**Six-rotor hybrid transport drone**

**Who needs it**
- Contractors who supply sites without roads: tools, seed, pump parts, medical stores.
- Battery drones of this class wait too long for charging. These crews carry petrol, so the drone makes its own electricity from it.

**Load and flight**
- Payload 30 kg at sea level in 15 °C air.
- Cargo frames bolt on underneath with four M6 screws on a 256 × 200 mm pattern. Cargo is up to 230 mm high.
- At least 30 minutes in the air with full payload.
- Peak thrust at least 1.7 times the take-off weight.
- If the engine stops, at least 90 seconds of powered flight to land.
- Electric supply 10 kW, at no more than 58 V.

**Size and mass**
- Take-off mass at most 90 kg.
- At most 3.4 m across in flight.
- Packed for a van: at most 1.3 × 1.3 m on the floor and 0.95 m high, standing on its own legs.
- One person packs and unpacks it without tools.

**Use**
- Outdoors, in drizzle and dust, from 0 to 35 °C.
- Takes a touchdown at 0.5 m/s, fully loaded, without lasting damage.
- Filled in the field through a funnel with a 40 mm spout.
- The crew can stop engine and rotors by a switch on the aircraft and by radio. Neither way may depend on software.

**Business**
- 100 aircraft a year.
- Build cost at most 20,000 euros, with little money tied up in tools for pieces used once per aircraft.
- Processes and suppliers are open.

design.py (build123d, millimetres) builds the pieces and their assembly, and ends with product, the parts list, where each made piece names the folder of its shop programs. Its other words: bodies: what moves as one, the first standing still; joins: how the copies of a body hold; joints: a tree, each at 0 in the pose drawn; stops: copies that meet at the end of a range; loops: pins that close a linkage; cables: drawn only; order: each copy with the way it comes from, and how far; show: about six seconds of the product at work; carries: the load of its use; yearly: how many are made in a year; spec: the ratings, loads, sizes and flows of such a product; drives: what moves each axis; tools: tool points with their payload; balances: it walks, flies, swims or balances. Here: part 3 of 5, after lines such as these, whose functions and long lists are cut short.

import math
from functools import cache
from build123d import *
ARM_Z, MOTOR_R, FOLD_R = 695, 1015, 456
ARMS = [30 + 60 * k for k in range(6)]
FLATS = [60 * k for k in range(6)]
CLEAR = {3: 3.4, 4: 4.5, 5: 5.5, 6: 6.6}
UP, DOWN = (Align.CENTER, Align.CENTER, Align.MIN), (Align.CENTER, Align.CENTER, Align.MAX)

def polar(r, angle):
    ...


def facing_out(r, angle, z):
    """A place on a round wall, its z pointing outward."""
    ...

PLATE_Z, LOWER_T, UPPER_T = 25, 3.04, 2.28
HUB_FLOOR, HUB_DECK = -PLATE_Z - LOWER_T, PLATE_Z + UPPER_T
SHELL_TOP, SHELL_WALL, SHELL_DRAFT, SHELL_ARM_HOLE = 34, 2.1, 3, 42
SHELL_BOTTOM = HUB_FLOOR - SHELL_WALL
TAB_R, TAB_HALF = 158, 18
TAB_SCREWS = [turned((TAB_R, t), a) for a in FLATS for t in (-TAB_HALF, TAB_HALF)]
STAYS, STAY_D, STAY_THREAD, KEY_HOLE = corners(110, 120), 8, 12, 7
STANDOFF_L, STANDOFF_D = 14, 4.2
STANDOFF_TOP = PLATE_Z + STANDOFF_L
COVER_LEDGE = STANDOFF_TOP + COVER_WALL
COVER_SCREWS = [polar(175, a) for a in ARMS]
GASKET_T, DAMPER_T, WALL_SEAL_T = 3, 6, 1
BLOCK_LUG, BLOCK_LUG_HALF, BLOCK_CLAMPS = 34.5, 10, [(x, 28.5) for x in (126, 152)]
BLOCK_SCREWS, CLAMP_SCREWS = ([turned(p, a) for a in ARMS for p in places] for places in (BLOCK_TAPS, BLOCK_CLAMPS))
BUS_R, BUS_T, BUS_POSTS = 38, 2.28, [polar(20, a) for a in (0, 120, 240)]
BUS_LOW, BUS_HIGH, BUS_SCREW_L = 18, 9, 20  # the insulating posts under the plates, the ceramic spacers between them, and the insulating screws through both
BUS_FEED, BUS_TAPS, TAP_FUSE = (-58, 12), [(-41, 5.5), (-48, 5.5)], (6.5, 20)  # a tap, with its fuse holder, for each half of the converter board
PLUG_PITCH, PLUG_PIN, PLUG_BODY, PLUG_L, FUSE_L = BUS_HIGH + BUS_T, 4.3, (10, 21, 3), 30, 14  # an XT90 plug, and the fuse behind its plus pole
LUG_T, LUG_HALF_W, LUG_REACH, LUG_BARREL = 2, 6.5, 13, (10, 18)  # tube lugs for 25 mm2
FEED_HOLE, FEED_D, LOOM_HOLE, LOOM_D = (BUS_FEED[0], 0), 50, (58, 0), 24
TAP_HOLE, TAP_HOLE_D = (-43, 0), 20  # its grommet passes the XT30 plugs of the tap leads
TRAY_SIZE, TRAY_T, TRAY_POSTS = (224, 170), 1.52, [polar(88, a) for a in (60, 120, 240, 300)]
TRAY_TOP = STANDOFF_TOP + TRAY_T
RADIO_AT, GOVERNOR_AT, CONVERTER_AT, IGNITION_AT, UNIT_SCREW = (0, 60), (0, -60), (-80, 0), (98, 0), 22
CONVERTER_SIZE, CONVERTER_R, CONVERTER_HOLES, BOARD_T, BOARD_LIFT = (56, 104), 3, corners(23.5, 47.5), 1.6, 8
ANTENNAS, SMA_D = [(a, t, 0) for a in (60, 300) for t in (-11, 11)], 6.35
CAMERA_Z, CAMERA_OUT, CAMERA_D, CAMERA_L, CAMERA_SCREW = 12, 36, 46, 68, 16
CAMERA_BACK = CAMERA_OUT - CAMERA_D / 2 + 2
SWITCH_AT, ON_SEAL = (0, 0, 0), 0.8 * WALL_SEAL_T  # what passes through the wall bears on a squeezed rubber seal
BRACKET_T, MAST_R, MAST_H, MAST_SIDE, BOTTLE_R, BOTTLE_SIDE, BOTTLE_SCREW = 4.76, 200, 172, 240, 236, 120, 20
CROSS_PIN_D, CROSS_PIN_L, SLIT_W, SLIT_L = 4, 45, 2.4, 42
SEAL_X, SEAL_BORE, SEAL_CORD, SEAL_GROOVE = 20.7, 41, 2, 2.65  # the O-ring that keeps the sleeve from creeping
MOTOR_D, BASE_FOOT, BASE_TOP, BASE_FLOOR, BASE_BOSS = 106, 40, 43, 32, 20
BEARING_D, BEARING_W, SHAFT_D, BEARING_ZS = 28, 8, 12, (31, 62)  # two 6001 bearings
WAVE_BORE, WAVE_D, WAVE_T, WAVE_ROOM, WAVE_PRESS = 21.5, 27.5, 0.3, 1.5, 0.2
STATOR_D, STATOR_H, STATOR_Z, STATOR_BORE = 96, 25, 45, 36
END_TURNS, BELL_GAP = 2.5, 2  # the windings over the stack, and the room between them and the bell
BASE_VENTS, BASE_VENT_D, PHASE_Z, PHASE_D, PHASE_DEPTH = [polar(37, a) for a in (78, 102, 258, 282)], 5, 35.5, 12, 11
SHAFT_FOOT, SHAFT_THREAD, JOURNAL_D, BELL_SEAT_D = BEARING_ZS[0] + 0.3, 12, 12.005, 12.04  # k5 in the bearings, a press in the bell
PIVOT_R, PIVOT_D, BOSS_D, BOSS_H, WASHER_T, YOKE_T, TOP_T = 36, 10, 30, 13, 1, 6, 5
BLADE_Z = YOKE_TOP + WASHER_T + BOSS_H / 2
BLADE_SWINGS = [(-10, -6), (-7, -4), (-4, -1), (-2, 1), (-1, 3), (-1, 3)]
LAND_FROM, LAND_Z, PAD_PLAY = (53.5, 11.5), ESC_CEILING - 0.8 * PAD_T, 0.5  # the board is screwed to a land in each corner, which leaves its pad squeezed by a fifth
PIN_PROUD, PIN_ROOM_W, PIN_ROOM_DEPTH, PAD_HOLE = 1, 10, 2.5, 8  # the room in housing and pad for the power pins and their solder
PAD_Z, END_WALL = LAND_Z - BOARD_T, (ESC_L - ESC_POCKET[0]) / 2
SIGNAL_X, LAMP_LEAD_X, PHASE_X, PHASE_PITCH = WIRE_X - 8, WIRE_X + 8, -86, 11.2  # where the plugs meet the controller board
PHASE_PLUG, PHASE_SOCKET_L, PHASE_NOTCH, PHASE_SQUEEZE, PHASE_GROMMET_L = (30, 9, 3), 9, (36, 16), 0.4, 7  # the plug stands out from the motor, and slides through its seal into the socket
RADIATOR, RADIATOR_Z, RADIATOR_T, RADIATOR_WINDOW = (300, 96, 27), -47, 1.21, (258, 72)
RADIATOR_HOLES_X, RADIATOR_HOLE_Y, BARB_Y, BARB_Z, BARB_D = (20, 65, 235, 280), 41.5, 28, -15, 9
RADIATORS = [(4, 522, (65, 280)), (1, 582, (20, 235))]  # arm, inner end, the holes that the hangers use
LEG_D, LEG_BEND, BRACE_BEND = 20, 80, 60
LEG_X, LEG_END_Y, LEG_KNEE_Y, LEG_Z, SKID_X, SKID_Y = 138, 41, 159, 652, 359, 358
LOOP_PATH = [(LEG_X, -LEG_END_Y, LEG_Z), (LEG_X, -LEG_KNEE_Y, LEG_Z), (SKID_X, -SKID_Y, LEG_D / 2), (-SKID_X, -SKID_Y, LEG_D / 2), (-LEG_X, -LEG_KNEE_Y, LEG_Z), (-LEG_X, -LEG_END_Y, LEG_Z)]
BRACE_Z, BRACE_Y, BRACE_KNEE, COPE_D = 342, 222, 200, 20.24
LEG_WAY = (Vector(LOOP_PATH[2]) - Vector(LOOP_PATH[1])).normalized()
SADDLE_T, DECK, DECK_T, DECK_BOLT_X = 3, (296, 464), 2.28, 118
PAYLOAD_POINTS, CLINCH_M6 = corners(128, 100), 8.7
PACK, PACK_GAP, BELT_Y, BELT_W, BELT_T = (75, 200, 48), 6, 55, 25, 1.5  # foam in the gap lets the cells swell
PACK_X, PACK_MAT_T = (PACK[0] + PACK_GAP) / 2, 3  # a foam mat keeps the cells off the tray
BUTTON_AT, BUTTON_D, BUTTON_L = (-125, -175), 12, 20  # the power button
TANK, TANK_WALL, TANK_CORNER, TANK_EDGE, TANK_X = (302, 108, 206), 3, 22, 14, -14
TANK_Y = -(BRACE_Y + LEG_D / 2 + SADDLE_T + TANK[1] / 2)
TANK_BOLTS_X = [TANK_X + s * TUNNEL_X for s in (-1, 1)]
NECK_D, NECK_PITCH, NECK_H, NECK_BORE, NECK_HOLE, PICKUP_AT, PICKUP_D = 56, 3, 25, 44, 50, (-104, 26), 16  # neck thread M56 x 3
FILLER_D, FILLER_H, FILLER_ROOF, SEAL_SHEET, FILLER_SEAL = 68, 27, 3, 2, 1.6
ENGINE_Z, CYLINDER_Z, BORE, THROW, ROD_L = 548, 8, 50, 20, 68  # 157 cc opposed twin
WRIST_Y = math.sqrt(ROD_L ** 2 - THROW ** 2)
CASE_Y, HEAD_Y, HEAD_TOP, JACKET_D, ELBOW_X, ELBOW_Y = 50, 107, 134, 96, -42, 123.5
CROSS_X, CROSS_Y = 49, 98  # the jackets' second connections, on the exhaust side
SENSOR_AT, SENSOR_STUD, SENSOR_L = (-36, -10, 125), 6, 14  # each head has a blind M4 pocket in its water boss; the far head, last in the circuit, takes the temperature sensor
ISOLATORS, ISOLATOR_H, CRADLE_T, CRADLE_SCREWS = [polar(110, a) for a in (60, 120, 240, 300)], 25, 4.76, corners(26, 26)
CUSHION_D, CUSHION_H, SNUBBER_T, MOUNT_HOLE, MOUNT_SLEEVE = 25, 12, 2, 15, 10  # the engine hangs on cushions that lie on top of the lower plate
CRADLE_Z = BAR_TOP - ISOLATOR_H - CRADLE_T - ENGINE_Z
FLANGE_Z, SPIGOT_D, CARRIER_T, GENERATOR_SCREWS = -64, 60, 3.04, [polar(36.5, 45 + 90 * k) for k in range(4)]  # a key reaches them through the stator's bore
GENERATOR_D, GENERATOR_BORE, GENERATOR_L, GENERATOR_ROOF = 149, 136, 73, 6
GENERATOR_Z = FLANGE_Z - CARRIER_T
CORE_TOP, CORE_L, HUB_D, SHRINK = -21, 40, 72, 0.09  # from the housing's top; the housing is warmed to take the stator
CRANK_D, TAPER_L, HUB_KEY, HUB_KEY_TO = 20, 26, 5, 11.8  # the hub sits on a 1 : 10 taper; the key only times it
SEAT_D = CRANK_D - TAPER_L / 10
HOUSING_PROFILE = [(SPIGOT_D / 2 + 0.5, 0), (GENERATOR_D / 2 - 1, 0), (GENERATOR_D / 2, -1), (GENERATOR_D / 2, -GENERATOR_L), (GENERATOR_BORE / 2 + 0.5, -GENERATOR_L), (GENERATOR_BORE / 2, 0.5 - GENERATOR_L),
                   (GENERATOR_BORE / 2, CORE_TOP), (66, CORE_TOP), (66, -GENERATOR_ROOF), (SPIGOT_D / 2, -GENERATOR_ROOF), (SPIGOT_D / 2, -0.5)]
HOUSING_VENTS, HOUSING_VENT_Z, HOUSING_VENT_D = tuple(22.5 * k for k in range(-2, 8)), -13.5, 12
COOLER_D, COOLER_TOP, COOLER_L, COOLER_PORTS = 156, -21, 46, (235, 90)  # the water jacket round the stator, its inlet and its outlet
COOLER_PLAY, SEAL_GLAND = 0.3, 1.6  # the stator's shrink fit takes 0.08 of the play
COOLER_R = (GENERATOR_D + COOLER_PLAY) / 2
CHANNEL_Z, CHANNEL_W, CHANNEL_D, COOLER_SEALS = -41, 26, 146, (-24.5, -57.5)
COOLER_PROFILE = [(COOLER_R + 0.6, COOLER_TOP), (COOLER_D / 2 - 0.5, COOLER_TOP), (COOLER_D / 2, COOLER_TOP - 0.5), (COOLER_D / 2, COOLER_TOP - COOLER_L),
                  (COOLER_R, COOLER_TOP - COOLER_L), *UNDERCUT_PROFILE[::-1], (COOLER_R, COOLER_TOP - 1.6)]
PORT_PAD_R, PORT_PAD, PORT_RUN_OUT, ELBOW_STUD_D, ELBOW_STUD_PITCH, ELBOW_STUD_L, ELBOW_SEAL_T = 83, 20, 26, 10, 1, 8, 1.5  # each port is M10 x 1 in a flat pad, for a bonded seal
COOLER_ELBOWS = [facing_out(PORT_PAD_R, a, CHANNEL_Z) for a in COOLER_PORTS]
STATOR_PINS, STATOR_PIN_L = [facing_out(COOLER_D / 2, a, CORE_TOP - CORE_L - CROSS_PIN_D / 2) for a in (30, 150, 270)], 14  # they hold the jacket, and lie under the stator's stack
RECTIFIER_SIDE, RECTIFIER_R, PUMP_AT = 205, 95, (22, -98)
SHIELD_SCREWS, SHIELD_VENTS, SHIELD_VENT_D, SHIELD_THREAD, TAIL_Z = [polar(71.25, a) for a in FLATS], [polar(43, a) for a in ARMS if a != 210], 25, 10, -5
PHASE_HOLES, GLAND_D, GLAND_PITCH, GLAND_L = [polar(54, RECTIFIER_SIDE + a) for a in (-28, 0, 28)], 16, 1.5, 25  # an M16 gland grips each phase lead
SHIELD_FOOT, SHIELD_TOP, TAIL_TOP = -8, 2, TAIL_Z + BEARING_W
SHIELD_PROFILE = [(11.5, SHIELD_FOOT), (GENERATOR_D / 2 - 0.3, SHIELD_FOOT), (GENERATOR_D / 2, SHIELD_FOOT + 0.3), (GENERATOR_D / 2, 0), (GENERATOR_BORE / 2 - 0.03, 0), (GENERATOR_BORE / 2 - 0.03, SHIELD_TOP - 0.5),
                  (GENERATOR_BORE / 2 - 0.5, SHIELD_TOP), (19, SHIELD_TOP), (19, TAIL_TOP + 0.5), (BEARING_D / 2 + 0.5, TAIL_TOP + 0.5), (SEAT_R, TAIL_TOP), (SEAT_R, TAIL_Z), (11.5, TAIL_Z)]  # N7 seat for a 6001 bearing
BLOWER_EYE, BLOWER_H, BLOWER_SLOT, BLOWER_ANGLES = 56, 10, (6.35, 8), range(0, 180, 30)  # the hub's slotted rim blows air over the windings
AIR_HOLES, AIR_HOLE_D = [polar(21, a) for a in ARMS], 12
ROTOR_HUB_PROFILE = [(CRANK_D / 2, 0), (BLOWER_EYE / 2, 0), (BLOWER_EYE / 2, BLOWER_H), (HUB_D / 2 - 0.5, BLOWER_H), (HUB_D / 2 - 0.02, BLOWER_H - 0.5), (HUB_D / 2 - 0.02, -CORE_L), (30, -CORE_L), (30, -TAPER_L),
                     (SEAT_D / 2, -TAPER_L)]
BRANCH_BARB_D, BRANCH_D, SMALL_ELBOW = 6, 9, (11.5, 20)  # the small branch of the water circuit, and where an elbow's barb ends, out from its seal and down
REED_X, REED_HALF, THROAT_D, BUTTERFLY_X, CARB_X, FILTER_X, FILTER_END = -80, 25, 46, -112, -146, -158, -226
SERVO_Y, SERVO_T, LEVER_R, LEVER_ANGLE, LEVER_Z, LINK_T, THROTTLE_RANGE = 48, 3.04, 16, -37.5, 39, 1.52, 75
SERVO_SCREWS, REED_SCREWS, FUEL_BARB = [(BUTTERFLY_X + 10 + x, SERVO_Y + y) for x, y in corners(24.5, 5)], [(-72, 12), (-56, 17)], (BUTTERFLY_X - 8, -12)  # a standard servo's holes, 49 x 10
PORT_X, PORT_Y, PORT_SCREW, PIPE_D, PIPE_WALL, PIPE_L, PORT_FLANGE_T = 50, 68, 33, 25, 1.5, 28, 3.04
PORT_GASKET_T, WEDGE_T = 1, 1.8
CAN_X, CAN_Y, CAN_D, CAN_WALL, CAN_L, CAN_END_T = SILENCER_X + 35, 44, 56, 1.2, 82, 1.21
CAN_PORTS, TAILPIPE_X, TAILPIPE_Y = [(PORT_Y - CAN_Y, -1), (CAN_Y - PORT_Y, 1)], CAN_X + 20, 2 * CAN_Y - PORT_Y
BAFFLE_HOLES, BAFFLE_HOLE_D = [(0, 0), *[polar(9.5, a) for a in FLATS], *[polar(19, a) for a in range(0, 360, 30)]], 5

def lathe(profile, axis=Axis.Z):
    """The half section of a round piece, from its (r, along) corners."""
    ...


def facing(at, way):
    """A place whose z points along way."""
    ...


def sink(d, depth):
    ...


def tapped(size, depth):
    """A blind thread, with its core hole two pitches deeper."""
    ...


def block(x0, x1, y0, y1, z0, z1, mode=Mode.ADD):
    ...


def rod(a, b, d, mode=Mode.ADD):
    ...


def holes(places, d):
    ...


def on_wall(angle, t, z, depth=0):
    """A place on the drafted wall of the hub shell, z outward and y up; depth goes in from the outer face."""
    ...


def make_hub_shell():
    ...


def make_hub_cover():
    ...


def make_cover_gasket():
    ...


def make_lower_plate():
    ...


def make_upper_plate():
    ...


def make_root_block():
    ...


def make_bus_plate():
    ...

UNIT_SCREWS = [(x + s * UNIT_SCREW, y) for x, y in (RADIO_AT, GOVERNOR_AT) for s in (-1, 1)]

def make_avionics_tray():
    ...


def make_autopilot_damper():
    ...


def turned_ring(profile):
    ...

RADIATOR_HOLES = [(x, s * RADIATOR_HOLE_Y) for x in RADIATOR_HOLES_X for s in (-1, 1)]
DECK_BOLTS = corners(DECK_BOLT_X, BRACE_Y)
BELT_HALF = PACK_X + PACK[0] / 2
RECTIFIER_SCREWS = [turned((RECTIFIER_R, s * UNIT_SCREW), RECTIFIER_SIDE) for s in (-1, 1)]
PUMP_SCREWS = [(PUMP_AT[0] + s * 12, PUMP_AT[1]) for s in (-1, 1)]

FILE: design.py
def make_accessory_carrier():
    with BuildPart() as carrier:
        with BuildSketch():
            Circle(GENERATOR_D / 2 - 1)
            with Locations(polar(RECTIFIER_R - 20, RECTIFIER_SIDE)):
                RectangleRounded(58, 58, 6, rotation=RECTIFIER_SIDE)
            with Locations((PUMP_AT[0], PUMP_AT[1] + 20)):
                RectangleRounded(38, 56, 6)
            Circle(SPIGOT_D / 2 + 0.3, mode=Mode.SUBTRACT)
            holes(GENERATOR_SCREWS, CLEAR[6])
            holes(RECTIFIER_SCREWS + PUMP_SCREWS, CLEAR[4])
        extrude(amount=CARRIER_T)
    return carrier.part


HOUSING_GROOVES = [(CHANNEL_Z, CHANNEL_W, CHANNEL_D), *[(z, SEAL_GROOVE, 2 * (COOLER_R - SEAL_GLAND)) for z in COOLER_SEALS]]


def make_generator_housing():
    with BuildPart() as housing:
        revolve(lathe(HOUSING_PROFILE), Axis.Z)
        for z, width, root in HOUSING_GROOVES:
            with BuildSketch(Plane.XY.offset(z)):
                Circle(GENERATOR_D)
                Circle(root / 2, mode=Mode.SUBTRACT)
            extrude(amount=width / 2, both=True, mode=Mode.SUBTRACT)
        with Locations(*GENERATOR_SCREWS):
            sink(CLEAR[6], GENERATOR_ROOF)
        with Locations(*[facing((*p, -GENERATOR_L), (0, 0, -1)) for p in SHIELD_SCREWS]):
            tapped(3, SHIELD_THREAD)
        with Locations(*[facing_out(GENERATOR_D / 2, a, HOUSING_VENT_Z) for a in HOUSING_VENTS]):
            sink(HOUSING_VENT_D, 12)
        with Locations(*STATOR_PINS):
            sink(CROSS_PIN_D, STATOR_PIN_L)
    return housing.part


def port_pads():
    """Two flat pads, whose flanks run out into the jacket's wall."""
    with BuildSketch(mode=Mode.PRIVATE) as pads:
        with Locations(*[Rot(0, 0, angle) for angle in COOLER_PORTS]):
            Polygon(polar(COOLER_D / 2 - 1, -PORT_RUN_OUT), (PORT_PAD_R, -PORT_PAD / 2), (PORT_PAD_R, PORT_PAD / 2), polar(COOLER_D / 2 - 1, PORT_RUN_OUT), align=None)
        Circle(COOLER_D / 2 - 2, mode=Mode.SUBTRACT)
    return pads.sketch


def make_generator_jacket():
    with BuildPart() as jacket:
        revolve(lathe(COOLER_PROFILE), Axis.Z)
        extrude(Pos(0, 0, CHANNEL_Z) * port_pads(), amount=PORT_PAD / 2, both=True)
        with Locations(*STATOR_PINS):
            sink(CROSS_PIN_D, STATOR_PIN_L)
        with Locations(*COOLER_ELBOWS):
            sink(ELBOW_STUD_D, PORT_PAD_R - COOLER_R)
    return jacket.part


def make_generator_shield():
    with BuildPart() as shield:
        revolve(lathe(SHIELD_PROFILE), Axis.Z)
        for places, d in ((SHIELD_VENTS, SHIELD_VENT_D), (PHASE_HOLES, GLAND_D)):
            with Locations(*[(*p, SHIELD_TOP) for p in places]):
                sink(d, SHIELD_TOP - SHIELD_FOOT)
        with Locations(*SHIELD_SCREWS):
            sink(CLEAR[3], -SHIELD_FOOT)
    return shield.part

def make_generator_hub():
    with BuildPart() as hub:
        revolve(lathe(ROTOR_HUB_PROFILE), Axis.Z)
        block(0, HUB_KEY_TO, -HUB_KEY / 2, HUB_KEY / 2, -TAPER_L, 0, Mode.SUBTRACT)  # DIN 6885 keyway
        with Locations(*AIR_HOLES):
            sink(AIR_HOLE_D, CORE_L)
        with BuildSketch(Plane.XY.offset(BLOWER_H)):
            for angle in BLOWER_ANGLES:
                Rectangle(2 * HUB_D, BLOWER_SLOT[0], rotation=angle)
        extrude(amount=-BLOWER_SLOT[1], mode=Mode.SUBTRACT)
    return hub.part


def make_silencer_can():
    with BuildPart() as can:
        with BuildSketch(Plane.XZ):
            Circle(CAN_D / 2)
            Circle(CAN_D / 2 - CAN_WALL, mode=Mode.SUBTRACT)
        extrude(amount=CAN_L / 2, both=True)
        for y, way in CAN_PORTS:
            rod((0, y, 0), (way * CAN_D, y, 0), PIPE_D, Mode.SUBTRACT)
    return can.part


def make_silencer_end():
    with BuildPart() as end:
        Cylinder(CAN_D / 2 - 0.4, CAN_END_T, align=UP)
    return end.part


def make_silencer_baffle():
    with BuildPart() as baffle:
        with BuildSketch():
            Circle(CAN_D / 2 - CAN_WALL - 0.1)
            holes(BAFFLE_HOLES, BAFFLE_HOLE_D)
        extrude(amount=CAN_END_T)
    return baffle.part


def make_silencer_pipe():
    with BuildPart() as pipe:
        with BuildSketch():
            Circle(PIPE_D / 2)
            Circle(PIPE_D / 2 - PIPE_WALL, mode=Mode.SUBTRACT)
        extrude(amount=PIPE_L)
    return pipe.part


def port_plate(bore, thick):
    with BuildPart() as plate:
        with BuildSketch():
            SlotCenterToCenter(2 * PORT_SCREW, 15)
            Circle(PIPE_D / 2 + 4)
            Circle(bore / 2, mode=Mode.SUBTRACT)
            holes([(-PORT_SCREW, 0), (PORT_SCREW, 0)], CLEAR[5])
        extrude(amount=thick)
    return plate.part


def make_silencer_flange():
    return port_plate(PIPE_D + 0.2, PORT_FLANGE_T)


def make_exhaust_gasket():
    return port_plate(PIPE_D - 2 * PIPE_WALL, PORT_GASKET_T)


def make_servo_bracket():
    with BuildPart() as bracket:
        with BuildSketch():
            with Locations((BUTTERFLY_X + 16, SERVO_Y)):
                RectangleRounded(72, 32, 4)
            with Locations((-65, 24)):
                RectangleRounded(28, 38, 4)
            with Locations((BUTTERFLY_X + 10, SERVO_Y)):
                RectangleRounded(41, 21, 0.5, mode=Mode.SUBTRACT)
            holes(REED_SCREWS, CLEAR[4])
            holes(SERVO_SCREWS, 3)
        extrude(amount=SERVO_T)
    return bracket.part


def make_throttle_link():
    with BuildPart() as link:
        with BuildSketch():
            SlotCenterToCenter(SERVO_Y, 9, rotation=90)
            holes([(0, -SERVO_Y / 2), (0, SERVO_Y / 2)], 4.2)
        extrude(amount=LINK_T)
    return link.part


# ================================================================ standard parts
def screw(d, length, head, key):
    """A screw with a hexagon socket, from its head's (r, z) corners."""
    with BuildPart(mode=Mode.PRIVATE) as part:
        top = head[-1][1]
        revolve(lathe([(0, -length), (0.38 * d, -length), (d / 2, 0.12 * d - length), (d / 2, min(head[0][1], 0)), *[p for p in head if p[0] != d / 2], (0, top)]), Axis.Z)
        with BuildSketch(Plane.XY.offset(top)):
            RegularPolygon(key / 2, 6, major_radius=False)
        extrude(amount=-0.4 * d, mode=Mode.SUBTRACT)
    return part.part


@cache
def cap_screw(d, length):
    r = {3: 2.75, 4: 3.5, 5: 4.25, 6: 5}[d]
    return screw(d, length, [(r, 0), (r, 0.9 * d), (0.9 * r, d)], {3: 2.5, 4: 3, 5: 4, 6: 5}[d])


@cache
def button_screw(d, length):
    r = {3: 2.85, 4: 3.8, 5: 4.75, 6: 5.25}[d]
    return screw(d, length, [(r, 0), (r, 0.08 * d), (0.9 * r, 0.22 * d), (0.45 * r, 0.55 * d)], {3: 2, 4: 2.5, 5: 3, 6: 4}[d])


def countersunk_screw(d, length):
    return screw(d, length, [(d / 2, -0.62 * d), (1.12 * d, 0)], 0.6 * d)


@cache
def tapping_screw(d, length):
    with BuildPart() as part:
        revolve(lathe([(0, -length), (0.1 * d, -length), (d / 2, 0.8 * d - length), (d / 2, 0), (0.95 * d, 0), (0.95 * d, 0.48 * d), (0.63 * d, 0.83 * d), (0, 0.83 * d)]), Axis.Z)
        with Locations((0, 0, 0.83 * d)):
            Box(d, 0.2 * d, 0.4 * d, align=DOWN, mode=Mode.SUBTRACT)
            Box(0.2 * d, d, 0.4 * d, align=DOWN, mode=Mode.SUBTRACT)
    return part.part


@cache
def nut(d, flats, height, collar=0):
    with BuildPart() as part:
        with BuildSketch():
            RegularPolygon(flats / 2, 6, major_radius=False)
        extrude(amount=height)
        if collar:
            Cylinder(flats * 0.45, collar, align=UP)
        Cylinder(d / 2, 40, mode=Mode.SUBTRACT)
    return part.part


def bush(bore, outside, length, z=0):
    return turned_ring([(bore / 2, z), (outside / 2, z), (outside / 2, z + length), (bore / 2, z + length)])


def o_ring(bore, cord):
    with BuildPart() as ring:
        Torus((bore + cord) / 2, cord / 2)
    return ring.part


def make_wave_washer():
    with BuildPart() as washer:
        for half_wave in FLATS:
            for angle in range(half_wave, half_wave + 61, 15):
                rise = (WAVE_ROOM + WAVE_PRESS - WAVE_T) * (1 - polar(1, 3 * angle)[0]) / 2
                with BuildSketch(Plane.XZ.rotated((0, 0, angle))):
                    with Locations(((WAVE_BORE + WAVE_D) / 4, rise + WAVE_T / 2)):
                        Rectangle((WAVE_D - WAVE_BORE) / 2, WAVE_T)
            loft()
    return washer.part


def clinch_nut():
    return turned_ring([(3, -0.9), (CLINCH_M6 / 2, -0.9), (CLINCH_M6 / 2, 0), (5.5, 0), (5.5, 4), (3, 4)])


def e_clip(groove, outside, thick):
    with BuildPart() as clip:
        with BuildSketch():
            Circle(outside / 2)
            Circle(groove / 2, mode=Mode.SUBTRACT)
            Rectangle(outside, 0.8 * groove, align=(Align.MIN, Align.CENTER), mode=Mode.SUBTRACT)
        extrude(amount=thick)
    return clip.part


def grommet(hole, sheet):
    r = hole / 2
    return turned_ring([(r - 2, -1.5), (r + 2.5, -1.5), (r + 2.5, 0), (r, 0), (r, sheet), (r + 2.5, sheet), (r + 2.5, sheet + 1.5), (r - 2, sheet + 1.5)])


def barbed_grommet(hole, sheet, bore):
    """Its barb snaps in behind the wall."""
    r = hole / 2
    return turned_ring([(bore / 2, -4), (r - 1, -4), (r + 0.8, -0.5), (r + 0.8, 0), (r, 0), (r, sheet), (r + 2.5, sheet), (r + 2.5, sheet + 1.5), (bore / 2, sheet + 1.5)])


def make_cable_gland():
    with BuildPart() as gland:
        revolve(lathe([(0, -8), (GLAND_D / 2, -8), (GLAND_D / 2, 0), (7.6, 0), (7.6, 5.5), (10.6, 5.5), (10.6, 19), (7.6, GLAND_L), (0, GLAND_L)]), Axis.Z)
        with BuildSketch():
            RegularPolygon(9.5, 6, major_radius=False)
        extrude(amount=3.5)
        Cylinder(4.5, 2 * GLAND_L, mode=Mode.SUBTRACT)
    return gland.part


def make_bus_post():
    with BuildPart() as post:
        with BuildSketch():
            RegularPolygon(4, 6, major_radius=False)
        extrude(amount=BUS_LOW)
        with Locations((0, 0, BUS_LOW), facing((0, 0, 0), (0, 0, -1))):
            sink(4, 7)
    return post.part


def cable_lug(bent):
    """A tube lug with its eye on the z axis; its barrel runs on along x, or is bent up."""
    d, length = LUG_BARREL
    with BuildPart() as lug:
        with BuildSketch():
            Circle(LUG_HALF_W)
            Rectangle(LUG_REACH, d, align=(Align.MIN, Align.CENTER))
            Circle(3.2, mode=Mode.SUBTRACT)
        extrude(amount=LUG_T)
        if bent:
            rod((LUG_REACH, 0, 0), (LUG_REACH, 0, length), d)
        else:
            rod((LUG_REACH - 3, 0, d / 2), (LUG_REACH - 3 + length, 0, d / 2), d)
    return lug.part


def cable_tie(d, reach):
    """Round a rod on the z axis and the leads that lie beside it along x."""
    with BuildPart() as tie:
        with BuildSketch():
            with Locations((reach / 2, 0)):
                SlotOverall(reach + d + 1.6, d + 1.6)
                SlotOverall(reach + d, d, mode=Mode.SUBTRACT)
        extrude(amount=1.25, both=True)
        block(-d / 2 - 4, -d / 2 - 0.4, -2.2, 2.2, -2.2, 2.2)
    return tie.part


def make_hose_tie():
    """Two ties, linked: one round a stay and its leads, one round the hose that crosses it."""
    with BuildPart() as tie:
        add(cable_tie(STAY_D, 2.6))
        with BuildSketch(Plane.XZ):
            with Locations((-HOSE_OFF, 0)):
                Circle(HOSE_D / 2 + 0.8)
                Circle(HOSE_D / 2, mode=Mode.SUBTRACT)
        extrude(amount=1.25, both=True)
    return tie.part


def ear_clip(barb, hose, width):
    """A clip behind the tip of a barb, drawn as one with the end of hose that it squeezes"""
    with BuildPart() as clip:
        Cylinder(hose / 2 + 0.6, width, align=DOWN)
        block(0, 0.7 * hose, -hose / 6, hose / 6, -width, 0)
        sink(barb, width)
    return clip.part


# ================================================================ bought units
def toothed_stator(yoke, tips, coils, slots, z, height, overhang):
    """A laminated ring with its teeth and one coil on each; yoke and tips are radii."""
    with BuildPart(mode=Mode.PRIVATE) as stator:
        with BuildSketch(Plane.XY.offset(z)):
            Circle(max(yoke, tips))
            Circle(min(yoke, tips), mode=Mode.SUBTRACT)
            with PolarLocations(tips, slots, 180 / slots):
                Rectangle(5, 1.6, mode=Mode.SUBTRACT)
        extrude(amount=height)
        with BuildSketch(Plane.XY.offset(z - overhang)):
            with PolarLocations(sum(coils) / 2, slots):
                Rectangle(abs(coils[1] - coils[0]), 2 * math.pi * min(coils) / slots - 0.6)
        extrude(amount=height + 2 * overhang)
    return stator.part


def make_motor_stator():
    with BuildPart() as stator:
        add(toothed_stator(30, STATOR_D / 2, (33, 45), 36, STATOR_Z, STATOR_H, END_TURNS))
        with BuildSketch(Plane.XY.offset(STATOR_Z)):
            Circle(31)
            Circle(STATOR_BORE / 2, mode=Mode.SUBTRACT)
            with PolarLocations(25, 6):
                SlotOverall(15, 7, rotation=90, mode=Mode.SUBTRACT)
        extrude(amount=STATOR_H)
    return stator.part


def make_generator_stator():
    with BuildPart() as stator:
        add(toothed_stator((GENERATOR_BORE + SHRINK) / 2, 42, (46, 61), 18, CORE_TOP - CORE_L, CORE_L, 7))
    return stator.part


def magnet_ring(back, face, poles, z, height):
    """Arc magnets in a thin carrier; back and face are radii."""
    with BuildPart(mode=Mode.PRIVATE) as magnets:
        with BuildSketch(Plane.XY.offset(z)):
            Circle(max(back, face))
            Circle(min(back, face), mode=Mode.SUBTRACT)
            with PolarLocations(face, poles):
                Rectangle(1.4 * abs(back - face), 1.2, mode=Mode.SUBTRACT)
        extrude(amount=height)
    return magnets.part


def power_plug(pin_length):
    """Mated, along x from the face that its pins go into."""
    with BuildPart(mode=Mode.PRIVATE) as plug:
        with BuildSketch(Plane.YZ.offset(0.5)):
            RectangleRounded(*PLUG_BODY)
        extrude(amount=PLUG_L)
        for s in (-1, 1):
            rod((-pin_length, 0, s * PLUG_PITCH / 2), (1, 0, s * PLUG_PITCH / 2), PLUG_PIN)
    return plug.part


def make_arm_fuse():
    with BuildPart() as fuse:
        with BuildSketch(Plane.YZ):
            RectangleRounded(10, 8, 2)
        extrude(amount=FUSE_L)
    return fuse.part


def make_phase_socket():
    """It hangs under the controller board by its three angled pins, and opens toward the motor; its contacts are left out"""
    with BuildPart() as socket:
        width, height, _ = PHASE_PLUG
        block(PHASE_X - PHASE_SOCKET_L / 2, PHASE_X + PHASE_SOCKET_L / 2, -width / 2, width / 2, PHASE_Z - height / 2, PAD_Z)
        for s in (-1, 0, 1):
            rod((PHASE_X, s * PHASE_PITCH, PAD_Z), (PHASE_X, s * PHASE_PITCH, LAND_Z + PIN_PROUD), PLUG_PIN)
    return socket.part


def make_phase_plug():
    """The windings end in it; its neck sits in the motor's grommet, which lets it find the socket."""
    with BuildPart() as plug:
        nose, back = PHASE_X + PHASE_SOCKET_L / 2, -MOTOR_D / 2 - 0.5
        with BuildSketch(Plane.YZ.offset(nose)):
            with Locations((0, PHASE_Z)):
                RectangleRounded(*PHASE_PLUG)
        extrude(amount=back - nose)
        chamfer(plug.faces().sort_by(Axis.X)[0].edges(), 1)
        rod((back, 0, PHASE_Z), (PHASE_GROMMET_L - MOTOR_D / 2, 0, PHASE_Z), PHASE_D - 1)
    return plug.part


def electronics(size, screws, thread=3, depth=6):
    """A potted unit with tapped holes in its base and a connector bank on top."""
    with BuildPart(mode=Mode.PRIVATE) as unit:
        with BuildSketch():
            RectangleRounded(size[0], size[1], 3)
        extrude(amount=size[2] - 3)
        with BuildSketch(Plane.XY.offset(size[2] - 3)):
            with Locations((size[0] / 2 - 7, 0)):
                Rectangle(8, size[1] - 8)
        extrude(amount=3)
        for p in screws:
            with Locations(facing((*p, 0), (0, 0, -1))):
                sink(thread, depth)
    return unit.part


def make_antenna():
    with BuildPart() as antenna:
        rod((0, 0, -SHELL_WALL - 4), (0, 0, ON_SEAL), SMA_D)
        rod((0, 0, ON_SEAL), (0, 0, 32), 9)
        with Locations((0, 0, 32)):
            Sphere(5.2)
        with Locations(facing((0, 0, 32), (0, 1, 0))):
            Cone(4.5, 3.2, 86, align=UP)
    return antenna.part


def make_camera():
    with BuildPart() as camera:
        rod((-CAMERA_L / 2, 0, CAMERA_OUT), (CAMERA_L / 2, 0, CAMERA_OUT), CAMERA_D)
        chamfer(camera.edges().filter_by(GeomType.CIRCLE), 1.5)
        block(-CAMERA_L, CAMERA_L, -CAMERA_D, CAMERA_D, 0, CAMERA_BACK, Mode.SUBTRACT)
        with Locations((0, 0, CAMERA_OUT + CAMERA_D / 2)):
            sink(18, 3)
        with Locations(*[facing((s * CAMERA_SCREW, 0, CAMERA_BACK), (0, 0, -1)) for s in (-1, 1)]):
            sink(3, 10)
    return camera.part


def make_kill_switch():
    with BuildPart() as switch:
        block(-6.5, 6.5, -4, 4, -13, -SHELL_WALL)
        block(-5, 5, -0.4, 0.4, -18.1, -13)
        rod((0, 0, -3), (0, 0, 5), 6)
        rod((0, 0, 5), (0, 0, 14.7), 3)
        rod((0, 0, 8), (0, 0, 18), 5)  # the knob, which is pulled before the lever will move
    return switch.part


def make_power_button():
    return turned_ring([(0, -BUTTON_L), (5, -BUTTON_L), (5, -12), (BUTTON_D / 2, -12), (BUTTON_D / 2, 0), (7, 0), (7, 1), (6, 2), (4.5, 2), (4.5, 1.5), (0, 1.5)])


def make_receiver():
    with BuildPart() as receiver:
        revolve(lathe([(0, 0), (11, 0), (11, 5), (7, 8), (6, 30), (4, 46), (2.2, 48), (2.2, MAST_H - 6), (0, MAST_H - 6)]), Axis.Z)
        with BuildSketch(Plane.XZ):
            with Locations((0, MAST_H)):
                Ellipse(33, 10)
                Rectangle(40, 30, align=(Align.MAX, Align.CENTER), mode=Mode.SUBTRACT)
        revolve(axis=Axis.Z)
        block(-22, -15, -4, 20, MAST_H, MAST_H + 11)  # the tab that shows which way it faces
        with Locations(facing((0, 0, 0), (0, 0, -1))):
            sink(4, 10)
    return receiver.part


def make_header_bottle():
    with BuildPart() as bottle:
        revolve(lathe([(0, -96), (20, -96), (23, -92), (23, -8), (24.5, -7), (24.5, 0), (12, 0), (12, 26), (10, 26), (10, -9), (21, -9), (21, -94), (0, -94)]), Axis.Z)
        rod((0, 0, -112), (0, 0, -95), BRANCH_BARB_D)
        rod((-22, 0, -20), (-38, 0, -20), BRANCH_BARB_D)
        with Locations((0, -BOTTLE_SCREW, 0), (0, BOTTLE_SCREW, 0)):
            sink(3, 7)
    return bottle.part


def make_header_cap():
    return turned_ring([(12, 15), (16, 15), (17, 27), (15, 30), (0, 30), (0, 26), (12, 26)])


def make_radiator_core():
    length, width, height = RADIATOR
    top, gap = -RADIATOR_T, RADIATOR_T + 1.3
    with BuildPart() as core:
        block(gap, length - gap, gap - width / 2, width / 2 - gap, 1 - height, top)
        for z in (top, 4 - height):  # the fins lie back between the flat tubes
            with BuildSketch(Plane.XY.offset(z)):
                with Locations((length / 2, 0)):
                    with GridLocations(0, 9, 1, 8):
                        Rectangle(RADIATOR_WINDOW[0] - 4, 7)
            extrude(amount=-3, mode=Mode.SUBTRACT)
        for s in (-1, 1):
            rod((-18, s * BARB_Y, BARB_Z), (gap, s * BARB_Y, BARB_Z), BARB_D)
        with Locations(*[(*p, top) for p in RADIATOR_HOLES]):
            sink(3, 7)
    return core.part


def make_battery_pack():
    with BuildPart() as pack:
        with BuildSketch():
            RectangleRounded(PACK[0], PACK[1], 4)
        extrude(amount=PACK[2])
    return pack.part


def make_battery_belt():
    with BuildPart() as belt:
        with BuildSketch(Plane.XZ):
            stack = DECK_T + PACK_MAT_T + PACK[2]
            with Locations((0, stack / 2 - DECK_T)):
                RectangleRounded(2 * (BELT_HALF + BELT_T), stack + 2 * BELT_T, BELT_T)
                Rectangle(2 * BELT_HALF, stack, mode=Mode.SUBTRACT)
        extrude(amount=BELT_W / 2, both=True)
    return belt.part


def make_fuel_pickup():
    with BuildPart() as pickup:
        foot = 2 * TANK_WALL + 6 - TANK[2]
        revolve(lathe([(0, foot), (6, foot), (6, foot + 20), (3, foot + 22), (3, -9), (6.25, -7), (6.25, 1.5), (11, 1.5), (11, 4), (6, 6), (6, 13), (0, 13)]), Axis.Z)
        rod((0, 0, 9), (-14, 0, 9), 4)
    return pickup.part


def make_isolator():
    """The rebound cushion under the plate, bonded to the steel sleeve that the bolt clamps."""
    r, top = CUSHION_D / 2, ISOLATOR_H + LOWER_T + CUSHION_H
    return turned_ring([(CLEAR[6] / 2, 0), (r, 0), (r, 3), (r - 1.5, 8), (r - 1.5, ISOLATOR_H - 8), (r, ISOLATOR_H - 3), (r, ISOLATOR_H), (MOUNT_SLEEVE / 2, ISOLATOR_H), (MOUNT_SLEEVE / 2, top - 0.5),
                        (MOUNT_SLEEVE / 2 - 0.5, top), (CLEAR[6] / 2, top)])


def make_load_cushion():
    """Its collar lines the hole in the plate; its snubbing washer is too large to pass that hole."""
    r, collar, bore = CUSHION_D / 2, MOUNT_HOLE / 2 - 0.2, MOUNT_SLEEVE / 2 + 0.05
    return turned_ring([(bore, -LOWER_T), (collar - 0.5, -LOWER_T), (collar, 0.5 - LOWER_T), (collar, 0), (r, 0), (r - 1.5, CUSHION_H), (r, CUSHION_H), (r, CUSHION_H + SNUBBER_T),
                        (CLEAR[6] / 2, CUSHION_H + SNUBBER_T), (CLEAR[6] / 2, CUSHION_H), (bore, CUSHION_H)])


def make_crankcase():
    with BuildPart() as case:
        revolve(lathe([(0, FLANGE_Z - 8), (SPIGOT_D / 2 - 0.5, FLANGE_Z - 8), (SPIGOT_D / 2 - 0.02, FLANGE_Z - 7.5), (SPIGOT_D / 2 - 0.02, FLANGE_Z), (60, FLANGE_Z), (60, FLANGE_Z + 12), (40, FLANGE_Z + 14),
                       (42, -40), (42, 44), (36, 56), (0, 56)]), Axis.Z)
        with BuildSketch(Plane.XZ):
            RectangleRounded(74, 90, 8)
        extrude(amount=CASE_Y, both=True)
        with BuildSketch(Plane.YZ):
            RectangleRounded(2 * REED_HALF + 10, 2 * REED_HALF, 4)
        extrude(amount=REED_X)
        for p in CRADLE_SCREWS:
            rod((*p, 40), (*p, CRADLE_Z), 16)
        block(-30, -16, -7, 7, 56, 66)  # the Hall sensor
        revolve(lathe([(0, -80), (10.05, -80), (10.05, -43), (15, -43), (15, -35), (21, -35), (21, -23), (33.5, -23), (33.5, 23), (21, 23), (21, 35), (15, 35), (15, 43), (10.05, 43), (10.05, 60), (0, 60)]), Axis.Z, mode=Mode.SUBTRACT)
        for s in (-1, 1):
            rod((0, s * 20, -s * CYLINDER_Z), (0, s * CASE_Y, -s * CYLINDER_Z), BORE + 0.2, Mode.SUBTRACT)
        rod((0, 0, 0), (REED_X, 0, 0), 28, Mode.SUBTRACT)
        with Locations(*[(*p, CRADLE_Z) for p in CRADLE_SCREWS], *[facing((*p, FLANGE_Z), (0, 0, -1)) for p in GENERATOR_SCREWS]):
            sink(6, 12)
        with Locations(*[(*p, REED_HALF) for p in REED_SCREWS]):
            sink(4, 8)
    return case.part


HUB_TOP, KEY_FOOT = GENERATOR_Z + CORE_TOP, HUB_KEY_TO - HUB_KEY - 0.3
NUT_Z, TAIL_BEARING_Z = HUB_TOP - TAPER_L, GENERATOR_Z - GENERATOR_L + TAIL_Z


def make_crankshaft():
    with BuildPart() as crank:
        tail = [(0, TAIL_BEARING_Z), (SHAFT_D / 2 - 0.5, TAIL_BEARING_Z), (JOURNAL_D / 2, TAIL_BEARING_Z + 0.5), (JOURNAL_D / 2, NUT_Z - 22)]  # the M16 rotor nut passes over it
        revolve(lathe([*tail, (7, NUT_Z - 22), (8, NUT_Z - 21), (8, NUT_Z + 2), (SEAT_D / 2 + 0.1, NUT_Z + 2), (CRANK_D / 2, HUB_TOP),
                       (10, -21), (30, -21), (30, -13), (0, -13)]), Axis.Z)
        revolve(lathe([(0, 13), (30, 13), (30, 21), (10, 21), (10, 58), (15, 58), (15, 65), (0, 65)]), Axis.Z)
        Cylinder(30, 6)
        for s in (-1, 1):
            rod((s * THROW, 0, 0), (s * THROW, 0, s * 14), 14)
        block(KEY_FOOT, CRANK_D, 0.015 - HUB_KEY / 2, HUB_KEY / 2 - 0.015, HUB_TOP - 23, HUB_TOP - 3, Mode.SUBTRACT)  # keyseat 5 P9
    return crank.part


def make_key():
    with BuildPart() as key:
        block(KEY_FOOT, KEY_FOOT + HUB_KEY, -HUB_KEY / 2, HUB_KEY / 2, HUB_TOP - 23, HUB_TOP - 3)
    return key.part


def make_cylinder():
    """Along z from the crank axis, the exhaust toward +x."""
    with BuildPart() as cylinder:
        with BuildSketch(Plane.XY.offset(CASE_Y)):
            RectangleRounded(72, 72, 8)
        extrude(amount=7)
        revolve(lathe([(0, CASE_Y + 7), (33, CASE_Y + 7), (33, 64), (JACKET_D / 2 - 4, 66), (JACKET_D / 2, 70), (JACKET_D / 2, HEAD_Y), (0, HEAD_Y)]), Axis.Z)
        revolve(lathe([(30, 86), (43, 86), (43, HEAD_Y - 3), (30, HEAD_Y - 3)]), Axis.Z, mode=Mode.SUBTRACT)  # the water jacket
        block(20, PORT_X, -CYLINDER_Z - PORT_SCREW - 7, -CYLINDER_Z + PORT_SCREW + 7, PORT_Y - 16, PORT_Y + 16)
        block(44, CROSS_X, -CYLINDER_Z - 8, -CYLINDER_Z + 8, CROSS_Y - 8, CROSS_Y + 8)
        rod((35, -CYLINDER_Z, CROSS_Y), (CROSS_X, -CYLINDER_Z, CROSS_Y), BARB_D - 1.5, Mode.SUBTRACT)
        rod((0, 0, CASE_Y), (0, 0, HEAD_Y), BORE, Mode.SUBTRACT)
        rod((0, -CYLINDER_Z, PORT_Y), (PORT_X, -CYLINDER_Z, PORT_Y), PIPE_D - 2 * PIPE_WALL, Mode.SUBTRACT)
        with Locations(*[facing((PORT_X, -CYLINDER_Z + s * PORT_SCREW, PORT_Y), (1, 0, 0)) for s in (-1, 1)]):
            sink(5, 11)
    return cylinder.part


def make_cylinder_head():
    with BuildPart() as head:
        revolve(lathe([(0, HEAD_Y + 7), (20, HEAD_Y), (JACKET_D / 2, HEAD_Y), (JACKET_D / 2, HEAD_Y + 5), (JACKET_D / 2 - 3, HEAD_Y + 8), (31, HEAD_Y + 9), (31, HEAD_TOP - 2), (29, HEAD_TOP), (12, HEAD_TOP), (11, HEAD_TOP - 6), (0, HEAD_TOP - 6)]), Axis.Z)
        block(ELBOW_X, -20, -10, 10, HEAD_Y + 6, HEAD_TOP - 3)
        with Locations(*[(*polar(39, a), HEAD_Y + 7) for a in ARMS]):  # the heads of its six screws
            add(cap_screw(5, 4))
        rod((0, 0, HEAD_Y), (0, 0, HEAD_TOP), 10, Mode.SUBTRACT)
        with Locations(Pos(*SENSOR_AT) * Rot(90, 0, 0)):
            sink(4, SENSOR_STUD + 1.5)
    return head.part


def make_coolant_sensor():
    with BuildPart() as sensor:
        with BuildSketch():
            RegularPolygon(3.5, 6, major_radius=False)
        extrude(amount=4)
        rod((0, 0, -SENSOR_STUD), (0, 0, 0), 4)
        rod((0, 0, 4), (0, 0, SENSOR_L), 5)
    return sensor.part


def make_spark_plug():
    with BuildPart() as plug:
        rod((0, 0, HEAD_Y + 6), (0, 0, HEAD_TOP - 6), 10)
        rod((0, 0, HEAD_TOP - 6), (0, 0, HEAD_TOP + 28), 16)
        rod((0, 0, HEAD_TOP + 20), (30, 0, HEAD_TOP + 20), 12)
    return plug.part


def make_water_elbow():
    with BuildPart() as elbow:
        block(-15, 0, -7.5, 7.5, -7.5, 7.5)
        rod((-7.5, 0, -26), (-7.5, 0, 0), BARB_D)
    return elbow.part


def make_piston():
    """Along z from its pin, which lies along y."""
    with BuildPart() as piston:
        r = BORE / 2 - 0.05
        revolve(lathe([(r - 2.5, -16), (r, -16), (r, 12), (r - 1.5, 12), (r - 1.5, 13.5), (r, 13.5), (r, 18), (0, 18), (0, 13), (r - 4, 13)]), Axis.Z)
        for s in (-1, 1):
            rod((0, s * 5, 0), (0, s * (r - 2), 0), 18)
        rod((0, -6, 0), (0, 6, 0), 12)
    return piston.part


def make_connecting_rod():
    with BuildPart() as link:
        with BuildSketch():
            Circle(11)
            with Locations((ROD_L, 0)):
                Circle(9)
            with Locations((ROD_L / 2, 0)):
                Rectangle(ROD_L, 11)
            holes([(0, 0)], 14.06)
            holes([(ROD_L, 0)], 12.06)
        extrude(amount=4.8, both=True)
    return link.part


def make_carburettor():
    with BuildPart() as body:
        revolve(lathe([(14, REED_X), (27, REED_X), (27, REED_X - 6), (THROAT_D / 2 + 1, REED_X - 8), (THROAT_D / 2 + 1, CARB_X + 16), (THROAT_D / 2, CARB_X + 15), (THROAT_D / 2, CARB_X), (14, CARB_X)], Axis.X), Axis.X)
        rod((BUTTERFLY_X, 0, 18), (BUTTERFLY_X, 0, LEVER_Z - 0.3), 14)
        rod((*FUEL_BARB, 18), (*FUEL_BARB, 34), 4)
        rod((BUTTERFLY_X, 0, -20), (BUTTERFLY_X, 0, LEVER_Z), 6.06, Mode.SUBTRACT)
    return body.part


def throttle_lever():
    """A lever along x with the grooved pin that the link rides on."""
    with BuildPart(mode=Mode.PRIVATE) as lever:
        with BuildSketch(Plane.XY.offset(LEVER_Z)):
            with Locations((LEVER_R / 2, 0)):
                SlotCenterToCenter(LEVER_R, 10)
        extrude(amount=2.5)
        with Locations((LEVER_R, 0, 0)):
            add(turned_ring([(0, LEVER_Z + 2), (2, LEVER_Z + 2), (2, LINK_CLIP_Z), (1.6, LINK_CLIP_Z), (1.6, LINK_CLIP_Z + 0.65), (2, LINK_CLIP_Z + 0.65), (2, LINK_CLIP_Z + 2), (0, LINK_CLIP_Z + 2)]))
    return lever.part


LINK_Z = LEVER_Z + 2.6
LINK_CLIP_Z = LINK_Z + LINK_T + 0.1


def make_butterfly():
    with BuildPart() as butterfly:
        add(throttle_lever(), rotation=(0, 0, LEVER_ANGLE))
        rod((0, 0, -19.8), (0, 0, LEVER_Z), 6)
        rod((-0.5, 0, 0), (0.5, 0, 0), 27.6)
    return butterfly.part


def make_servo_case():
    with BuildPart() as servo:
        seat = REED_HALF + SERVO_T
        block(-10, 30, -10, 10, seat - 27, LEVER_Z - 2.5)
        block(-18, 38, -9, 9, seat, seat + 2.5)
        rod((0, 0, seat), (0, 0, LEVER_Z - 0.3), 13)
        rod((0, 0, seat), (0, 0, LEVER_Z), 6.06, Mode.SUBTRACT)
        with Locations(*[(x - BUTTERFLY_X, y - SERVO_Y, seat + 2.5) for x, y in SERVO_SCREWS]):
            sink(CLEAR[3], 2.5)
    return servo.part


def make_servo_horn():
    with BuildPart() as horn:
        add(throttle_lever(), rotation=(0, 0, LEVER_ANGLE))
        rod((0, 0, REED_HALF + SERVO_T + 0.2), (0, 0, LEVER_Z), 6)
    return horn.part


def make_filter_neck():
    with BuildPart() as neck:
        revolve(lathe([(THROAT_D / 2, CARB_X + 13), (30, CARB_X + 13), (30, CARB_X + 11), (28, CARB_X + 11), (28, CARB_X + 1), (30, CARB_X + 1), (30, FILTER_X + 6), (43, FILTER_X + 5), (44, FILTER_X), (THROAT_D / 2, FILTER_X)], Axis.X), Axis.X)
    return neck.part


def make_filter_element():
    with BuildPart() as element:
        for x, r in ((FILTER_X, 43), (FILTER_END + 7, 35)):
            with BuildSketch(Plane.YZ.offset(x)):
                Polygon(*[polar(r - 2.5 * (k % 2), 4.5 * k) for k in range(80)], align=None)
        loft(ruled=True)
        rod((FILTER_X, 0, 0), (FILTER_END, 0, 0), THROAT_D, Mode.SUBTRACT)
    return element.part


def make_filter_end():
    with BuildPart() as end:
        x = FILTER_END
        revolve(lathe([(0, x + 7), (36, x + 7), (36, x + 2), (34, x), (27, x), (25, x + 5), (9, x + 5), (7, x + 1), (0, x + 1)], Axis.X), Axis.X)
    return end.part


def make_hose_clip():
    with BuildPart() as clip:
        revolve(lathe([(28, CARB_X + 1.5), (28.8, CARB_X + 1.5), (28.8, CARB_X + 10.5), (28, CARB_X + 10.5)], Axis.X), Axis.X)
        rod((CARB_X + 6, -9, 32), (CARB_X + 6, 9, 32), 7.5)
    return clip.part


RECTIFIER, TERMINAL_BOSS, TERMINAL_THREAD = (28, 58, 78), 3, 10
TERMINALS = [*[(t, -22, 1) for t in (14, -14)], *[(t, -60, -1) for t in (-18, 0, 18)]]  # plus and minus lead upward, the three phases downward
RECTIFIER_BARBS, TERMINAL_X = [(0, -RECTIFIER[1] / 2 - 14, z) for z in (-62, -20)], RECTIFIER[0] / 2 + TERMINAL_BOSS  # in and out of its cold plate


def make_rectifier():
    with BuildPart() as unit:
        with BuildSketch():
            RectangleRounded(*RECTIFIER[:2], 2)
        extrude(amount=-RECTIFIER[2])
        for t, z, _ in TERMINALS:
            rod((0, t, z), (TERMINAL_X, t, z), 13)
            rod((TERMINAL_X, t, z), (TERMINAL_X - TERMINAL_THREAD, t, z), 6, Mode.SUBTRACT)
        for tip in RECTIFIER_BARBS:
            rod((0, 0, tip[2]), tip, BRANCH_BARB_D)
        with Locations((0, -UNIT_SCREW, 0), (0, UNIT_SCREW, 0)):
            sink(4, 9)
    return unit.part


PUMP_BARB_Z, PUMP_SPOUTS, SPOUT_L, BRANCH_R, BRANCH_Z = -12, (260, 200), 36, 25, -32  # inlet and outlet, each with a small branch


def make_coolant_pump():
    with BuildPart() as pump:
        revolve(lathe([(0, 0), (21, 0), (21, -22), (18, -24), (18, -50), (16, -52), (0, -52)]), Axis.Z)
        for a in PUMP_SPOUTS:
            rod((0, 0, PUMP_BARB_Z), (*polar(SPOUT_L, a), PUMP_BARB_Z), BARB_D)
            rod((*polar(BRANCH_R, a), PUMP_BARB_Z), (*polar(BRANCH_R, a), BRANCH_Z), BRANCH_BARB_D)
        with Locations((-12, 0, 0), (12, 0, 0)):
            sink(4, 7)
    return pump.part


def make_jacket_elbow():
    """Its stud along -x, its barb downward; the body swivels on the stud, so the barb is aimed after the seal is tight."""
    with BuildPart() as elbow:
        out, reach = SMALL_ELBOW
        with BuildSketch(Plane.YZ):
            RegularPolygon(8.5, 6, major_radius=False, rotation=30)
        extrude(amount=4.5)
        rod((-ELBOW_STUD_L, 0, 0), (0, 0, 0), ELBOW_STUD_D)
        rod((0, 0, 0), (out + 5.5, 0, 0), 14)
        rod((out, 0, 0), (out, 0, -reach), BRANCH_BARB_D)
        rod((out, 0, 0), (out, 0, -reach), 4, Mode.SUBTRACT)
        rod((out + 2.5, 0, 0), (-ELBOW_STUD_L, 0, 0), 5, Mode.SUBTRACT)
    return elbow.part


# ================================================================ places
HUB, ENGINE, FLIP = Pos(0, 0, ARM_Z), Pos(0, 0, ENGINE_Z), Rot(180, 0, 0)
ALONG_X, ALONG_Y, AGAINST_Y = Rot(0, 90, 0), Rot(-90, 0, 0), Rot(90, 0, 0)  # where a piece's z comes to point
arms = [HUB * Rot(0, 0, a) for a in ARMS]
folds = [arm * Pos(FOLD_R, 0, 0) for arm in arms]
pods = [arm * Pos(MOTOR_R, 0, 0) for arm in arms]
pivots = [pod * Pos(0, s * PIVOT_R, 0) for pod in pods for s in (-1, 1)]
blades = [pivots[2 * k + i] * Pos(0, 0, BLADE_Z) * Rot(0, 0, 180 + BLADE_SWINGS[k][i]) for k in range(6) for i in (0, 1)]
radiators = [arms[k] * Pos(r, 0, RADIATOR_Z) for k, r, _ in RADIATORS]
hangers = [arms[k] * Pos(r + x, 0, 0) for k, r, xs in RADIATORS for x in xs]
sides = [Rot(0, 0, 0), Rot(0, 0, 180)]
cylinders = [ENGINE * Pos(0, 0, CYLINDER_Z) * AGAINST_Y, ENGINE * Pos(0, 0, -CYLINDER_Z) * ALONG_Y]
GENERATOR, SERVO = ENGINE * Pos(0, 0, GENERATOR_Z), ENGINE * Pos(BUTTERFLY_X, SERVO_Y, 0)
SENSOR_PLACE = cylinders[1] * Pos(*SENSOR_AT) * AGAINST_Y
TANK_PLACE = Pos(TANK_X, TANK_Y, BRACE_Z)

MAST, BOTTLE = (HUB * Rot(0, 0, a) * Pos(r, 0, SHELL_BOTTOM) for a, r in ((MAST_SIDE, MAST_R), (BOTTLE_SIDE, BOTTLE_R)))
RECTIFIER_PLACE = GENERATOR * Rot(0, 0, RECTIFIER_SIDE) * Pos(RECTIFIER_R, 0, 0)
CAMERA_PLACE = HUB * on_wall(180, 0, CAMERA_Z)
LEVER_PIN = polar(LEVER_R, LEVER_ANGLE)
ROD_ANGLE = math.degrees(math.atan2(-WRIST_Y, -THROW))
BUS_ZS = (BUS_LOW - PLATE_Z, BUS_LOW - PLATE_Z + BUS_T + BUS_HIGH)
BUS_MID = BUS_ZS[0] + BUS_T + BUS_HIGH / 2
BRACKET_TABS = [p for p in TAB_SCREWS if any(math.dist(p, polar(TAB_R, a)) < 20 for a in (MAST_SIDE, BOTTLE_SIDE))]
BOARD_Z = STANDOFF_TOP + BOARD_LIFT
FILLER = TANK_PLACE * Pos(0, 0, TANK[2] / 2 + NECK_H + FILLER_SEAL + FILLER_ROOF - FILLER_H)
bushes = [*[Pos(*p, BRACE_Z + LEG_D / 2) for p in DECK_BOLTS], *[Pos(x, LEG_D / 2 - BRACE_Y, BRACE_Z) * ALONG_Y for x in TANK_BOLTS_X]]
bus_feeds = [HUB * Pos(BUS_FEED[0], s * BUS_FEED[1], z) for s, z in zip((-1, 1), BUS_ZS)]  # minus and plus, at the plates' undersides
bus_lugs = [feed * Pos(0, 0, -i * LUG_T) * FLIP * Rot(0, 0, angle) for feed in bus_feeds for i, angle in enumerate((180, 0))]  # on each: from the rectifier, from the packs
terminals = [RECTIFIER_PLACE * Plane(origin=(TERMINAL_X, t, z), x_dir=(0, 0, way), z_dir=(1, 0, 0)).location for t, z, way in TERMINALS]
silencers = [ENGINE * way * Pos(0, CAN_Y, 0) for way in (FLIP, Rot(0, 0, 0))]
PUMP = GENERATOR * Pos(*PUMP_AT, 0)
jacket_elbows = [GENERATOR * Rot(0, 0, a) * Pos(PORT_PAD_R + ELBOW_SEAL_T, 0, CHANNEL_Z) for a in COOLER_PORTS]
MAST_TIES, STAY_TIES, LEG_TIES, HOSE_TIE_Z, HOSE_OFF = (66, 122), (400, 490, 585), (125, 285, 405), 472, 14.2
leg_ties = [Rot(0, 0, 180) * facing(Vector(LOOP_PATH[1]) + LEG_WAY * ((z - LEG_Z) / LEG_WAY.Z), LEG_WAY) for z in LEG_TIES]
# The tips of the barbs, z along the hose: radiators, heads, jackets and pump; on the small branch pump, generator, rectifier and bottle; pickup and carburettor.
HOSE_D, FUEL_D = 12, 5
hose_ends = [*[place * Pos(-18, s * BARB_Y, BARB_Z) * Rot(0, -90, 0) for place in radiators for s in (-1, 1)], *[ENGINE * Pos(ELBOW_X - 7.5, s * ELBOW_Y, -s * CYLINDER_Z - 26) * FLIP * Rot(0, 0, 180) for s in (-1, 1)],
             *[ENGINE * Pos(CROSS_X + 7.5, s * CROSS_Y, 26) for s in (-1, 1)], *[PUMP * Rot(0, 0, a) * Pos(SPOUT_L, 0, PUMP_BARB_Z) * ALONG_X * Rot(0, 0, 180) for a in PUMP_SPOUTS]]
branch_ends = [*[PUMP * Rot(0, 0, a) * Pos(BRANCH_R, 0, BRANCH_Z) * FLIP for a in PUMP_SPOUTS], *[place * Pos(SMALL_ELBOW[0], 0, -SMALL_ELBOW[1]) * FLIP for place in jacket_elbows],
               *[RECTIFIER_PLACE * Pos(*tip) * AGAINST_Y for tip in RECTIFIER_BARBS], BOTTLE * Pos(-38, 0, -BRACKET_T - 20) * Rot(0, -90, 0), BOTTLE * Pos(0, 0, -BRACKET_T - 112) * FLIP]
fuel_ends = [TANK_PLACE * Pos(PICKUP_AT[0] - 14, PICKUP_AT[1], TANK[2] / 2 + 9) * Rot(0, -90, 0), ENGINE * Pos(*FUEL_BARB, 34) * Rot(0, 0, -90)]

if __name__ == "__main__":
    part = cache(lambda make, *sizes: make(*sizes))
    assembly = Compound(children=[
        # ---- hub
        HUB * Pos(0, 0, HUB_FLOOR) * make_lower_plate(),  # Lower plate-1
        HUB * Pos(0, 0, PLATE_Z) * make_upper_plate(),  # Upper plate-1
        HUB * make_hub_shell(),  # Hub shell-1
        HUB * make_hub_cover(),  # Hub cover-1
        HUB * Pos(0, 0, SHELL_TOP) * make_cover_gasket(),  # Cover gasket-1
        *[HUB * Pos(*p, SHELL_BOTTOM) * FLIP * button_screw(3, 6) for p in TAB_SCREWS if p not in BRACKET_TABS],  # Shell screw
        *[HUB * Pos(*p, SHELL_BOTTOM - BRACKET_T) * FLIP * button_screw(3, 10) for p in BRACKET_TABS],  # Bracket screw
        *[HUB * Pos(*p, PLATE_Z) * part(bush, 3, STANDOFF_D, STANDOFF_L) for p in COVER_SCREWS + TRAY_POSTS],  # Standoff
        *[HUB * Pos(*p, COVER_LEDGE) * button_screw(3, 8) for p in COVER_SCREWS],  # Cover screw
        *[arm * part(make_root_block) for arm in arms],  # Root block
        *[HUB * Pos(*p, HUB_FLOOR) * FLIP * button_screw(5, 10) for p in BLOCK_SCREWS],  # Lower plate screw
        *[HUB * Pos(*p, BLOCK_LUG_HALF) * cap_screw(5, 20) for p in CLAMP_SCREWS],  # Clamp screw
        *[HUB * Pos(*p, HUB_DECK) * cap_screw(5, 10) for p in BLOCK_SCREWS],  # Upper plate screw
        *[HUB * Pos(*p, -PLATE_Z) * part(make_bus_post) for p in BUS_POSTS],  # Bus post
        *[HUB * Pos(*p, HUB_FLOOR) * FLIP * button_screw(4, 8) for p in BUS_POSTS],  # Bus post screw
        *[HUB * Pos(*p, BUS_ZS[0] + BUS_T) * part(bush, 4.3, 9, BUS_HIGH) for p in BUS_POSTS],  # Bus spacer
        HUB * Pos(0, 0, BUS_ZS[0] + BUS_T) * FLIP * part(make_bus_plate),  # Bus plate-1
        HUB * Pos(0, 0, BUS_ZS[1]) * part(make_bus_plate),  # Bus plate-2
        *[HUB * Pos(*p, BUS_ZS[1] + BUS_T) * cap_screw(4, BUS_SCREW_L) for p in BUS_POSTS],  # Bus screw
        *[arm * Pos(BUS_R, 0, BUS_MID) * part(power_plug, 4.5) for arm in arms],  # Arm plug
        *[arm * Pos(BUS_R + 0.5 + PLUG_L, 0, BUS_MID + PLUG_PITCH / 2) * part(make_arm_fuse) for arm in arms],  # Arm fuse
        *[HUB * Pos(*p, BUS_ZS[1] + BUS_T) * part(bush, 0, *TAP_FUSE) for p in BUS_TAPS],  # Tap fuse
        *[place * part(cable_lug, True) for place in bus_lugs],  # Bus lug
        *[place * Pos(0, 0, BUS_T) * cap_screw(6, 16) for place in bus_feeds],  # Feed bolt
        *[place * Pos(0, 0, -2 * LUG_T) * FLIP * nut(6, 10, 5.2, 7) for place in bus_feeds],  # Feed nut
        HUB * Pos(*FEED_HOLE, HUB_FLOOR) * grommet(FEED_D, LOWER_T),  # Feed grommet-1
        *[HUB * Pos(*p, HUB_FLOOR) * part(grommet, LOOM_D, LOWER_T) for p in (LOOM_HOLE, polar(136, MAST_SIDE))],  # Loom grommet
        # ---- avionics
        HUB * Pos(0, 0, STANDOFF_TOP) * make_avionics_tray(),  # Avionics tray-1
        *[HUB * Pos(*p, TRAY_TOP) * button_screw(3, 6) for p in TRAY_POSTS],  # Tray screw
        HUB * Pos(*TAP_HOLE, STANDOFF_TOP) * grommet(TAP_HOLE_D, TRAY_T),  # Tray grommet-1
        HUB * Pos(0, 0, TRAY_TOP) * make_autopilot_damper(),  # Autopilot damper-1
        HUB * Pos(0, 0, TRAY_TOP + DAMPER_T) * electronics((70, 46, 22), []),  # Autopilot-1
        HUB * Pos(*RADIO_AT, TRAY_TOP) * electronics((62, 38, 16), [(-UNIT_SCREW, 0), (UNIT_SCREW, 0)]),  # Radio-1
        HUB * Pos(*GOVERNOR_AT, TRAY_TOP) * electronics((62, 42, 20), [(-UNIT_SCREW, 0), (UNIT_SCREW, 0)]),  # Engine controller-1
        *[HUB * Pos(*p, STANDOFF_TOP) * FLIP * button_screw(3, 6) for p in UNIT_SCREWS],  # Unit screw
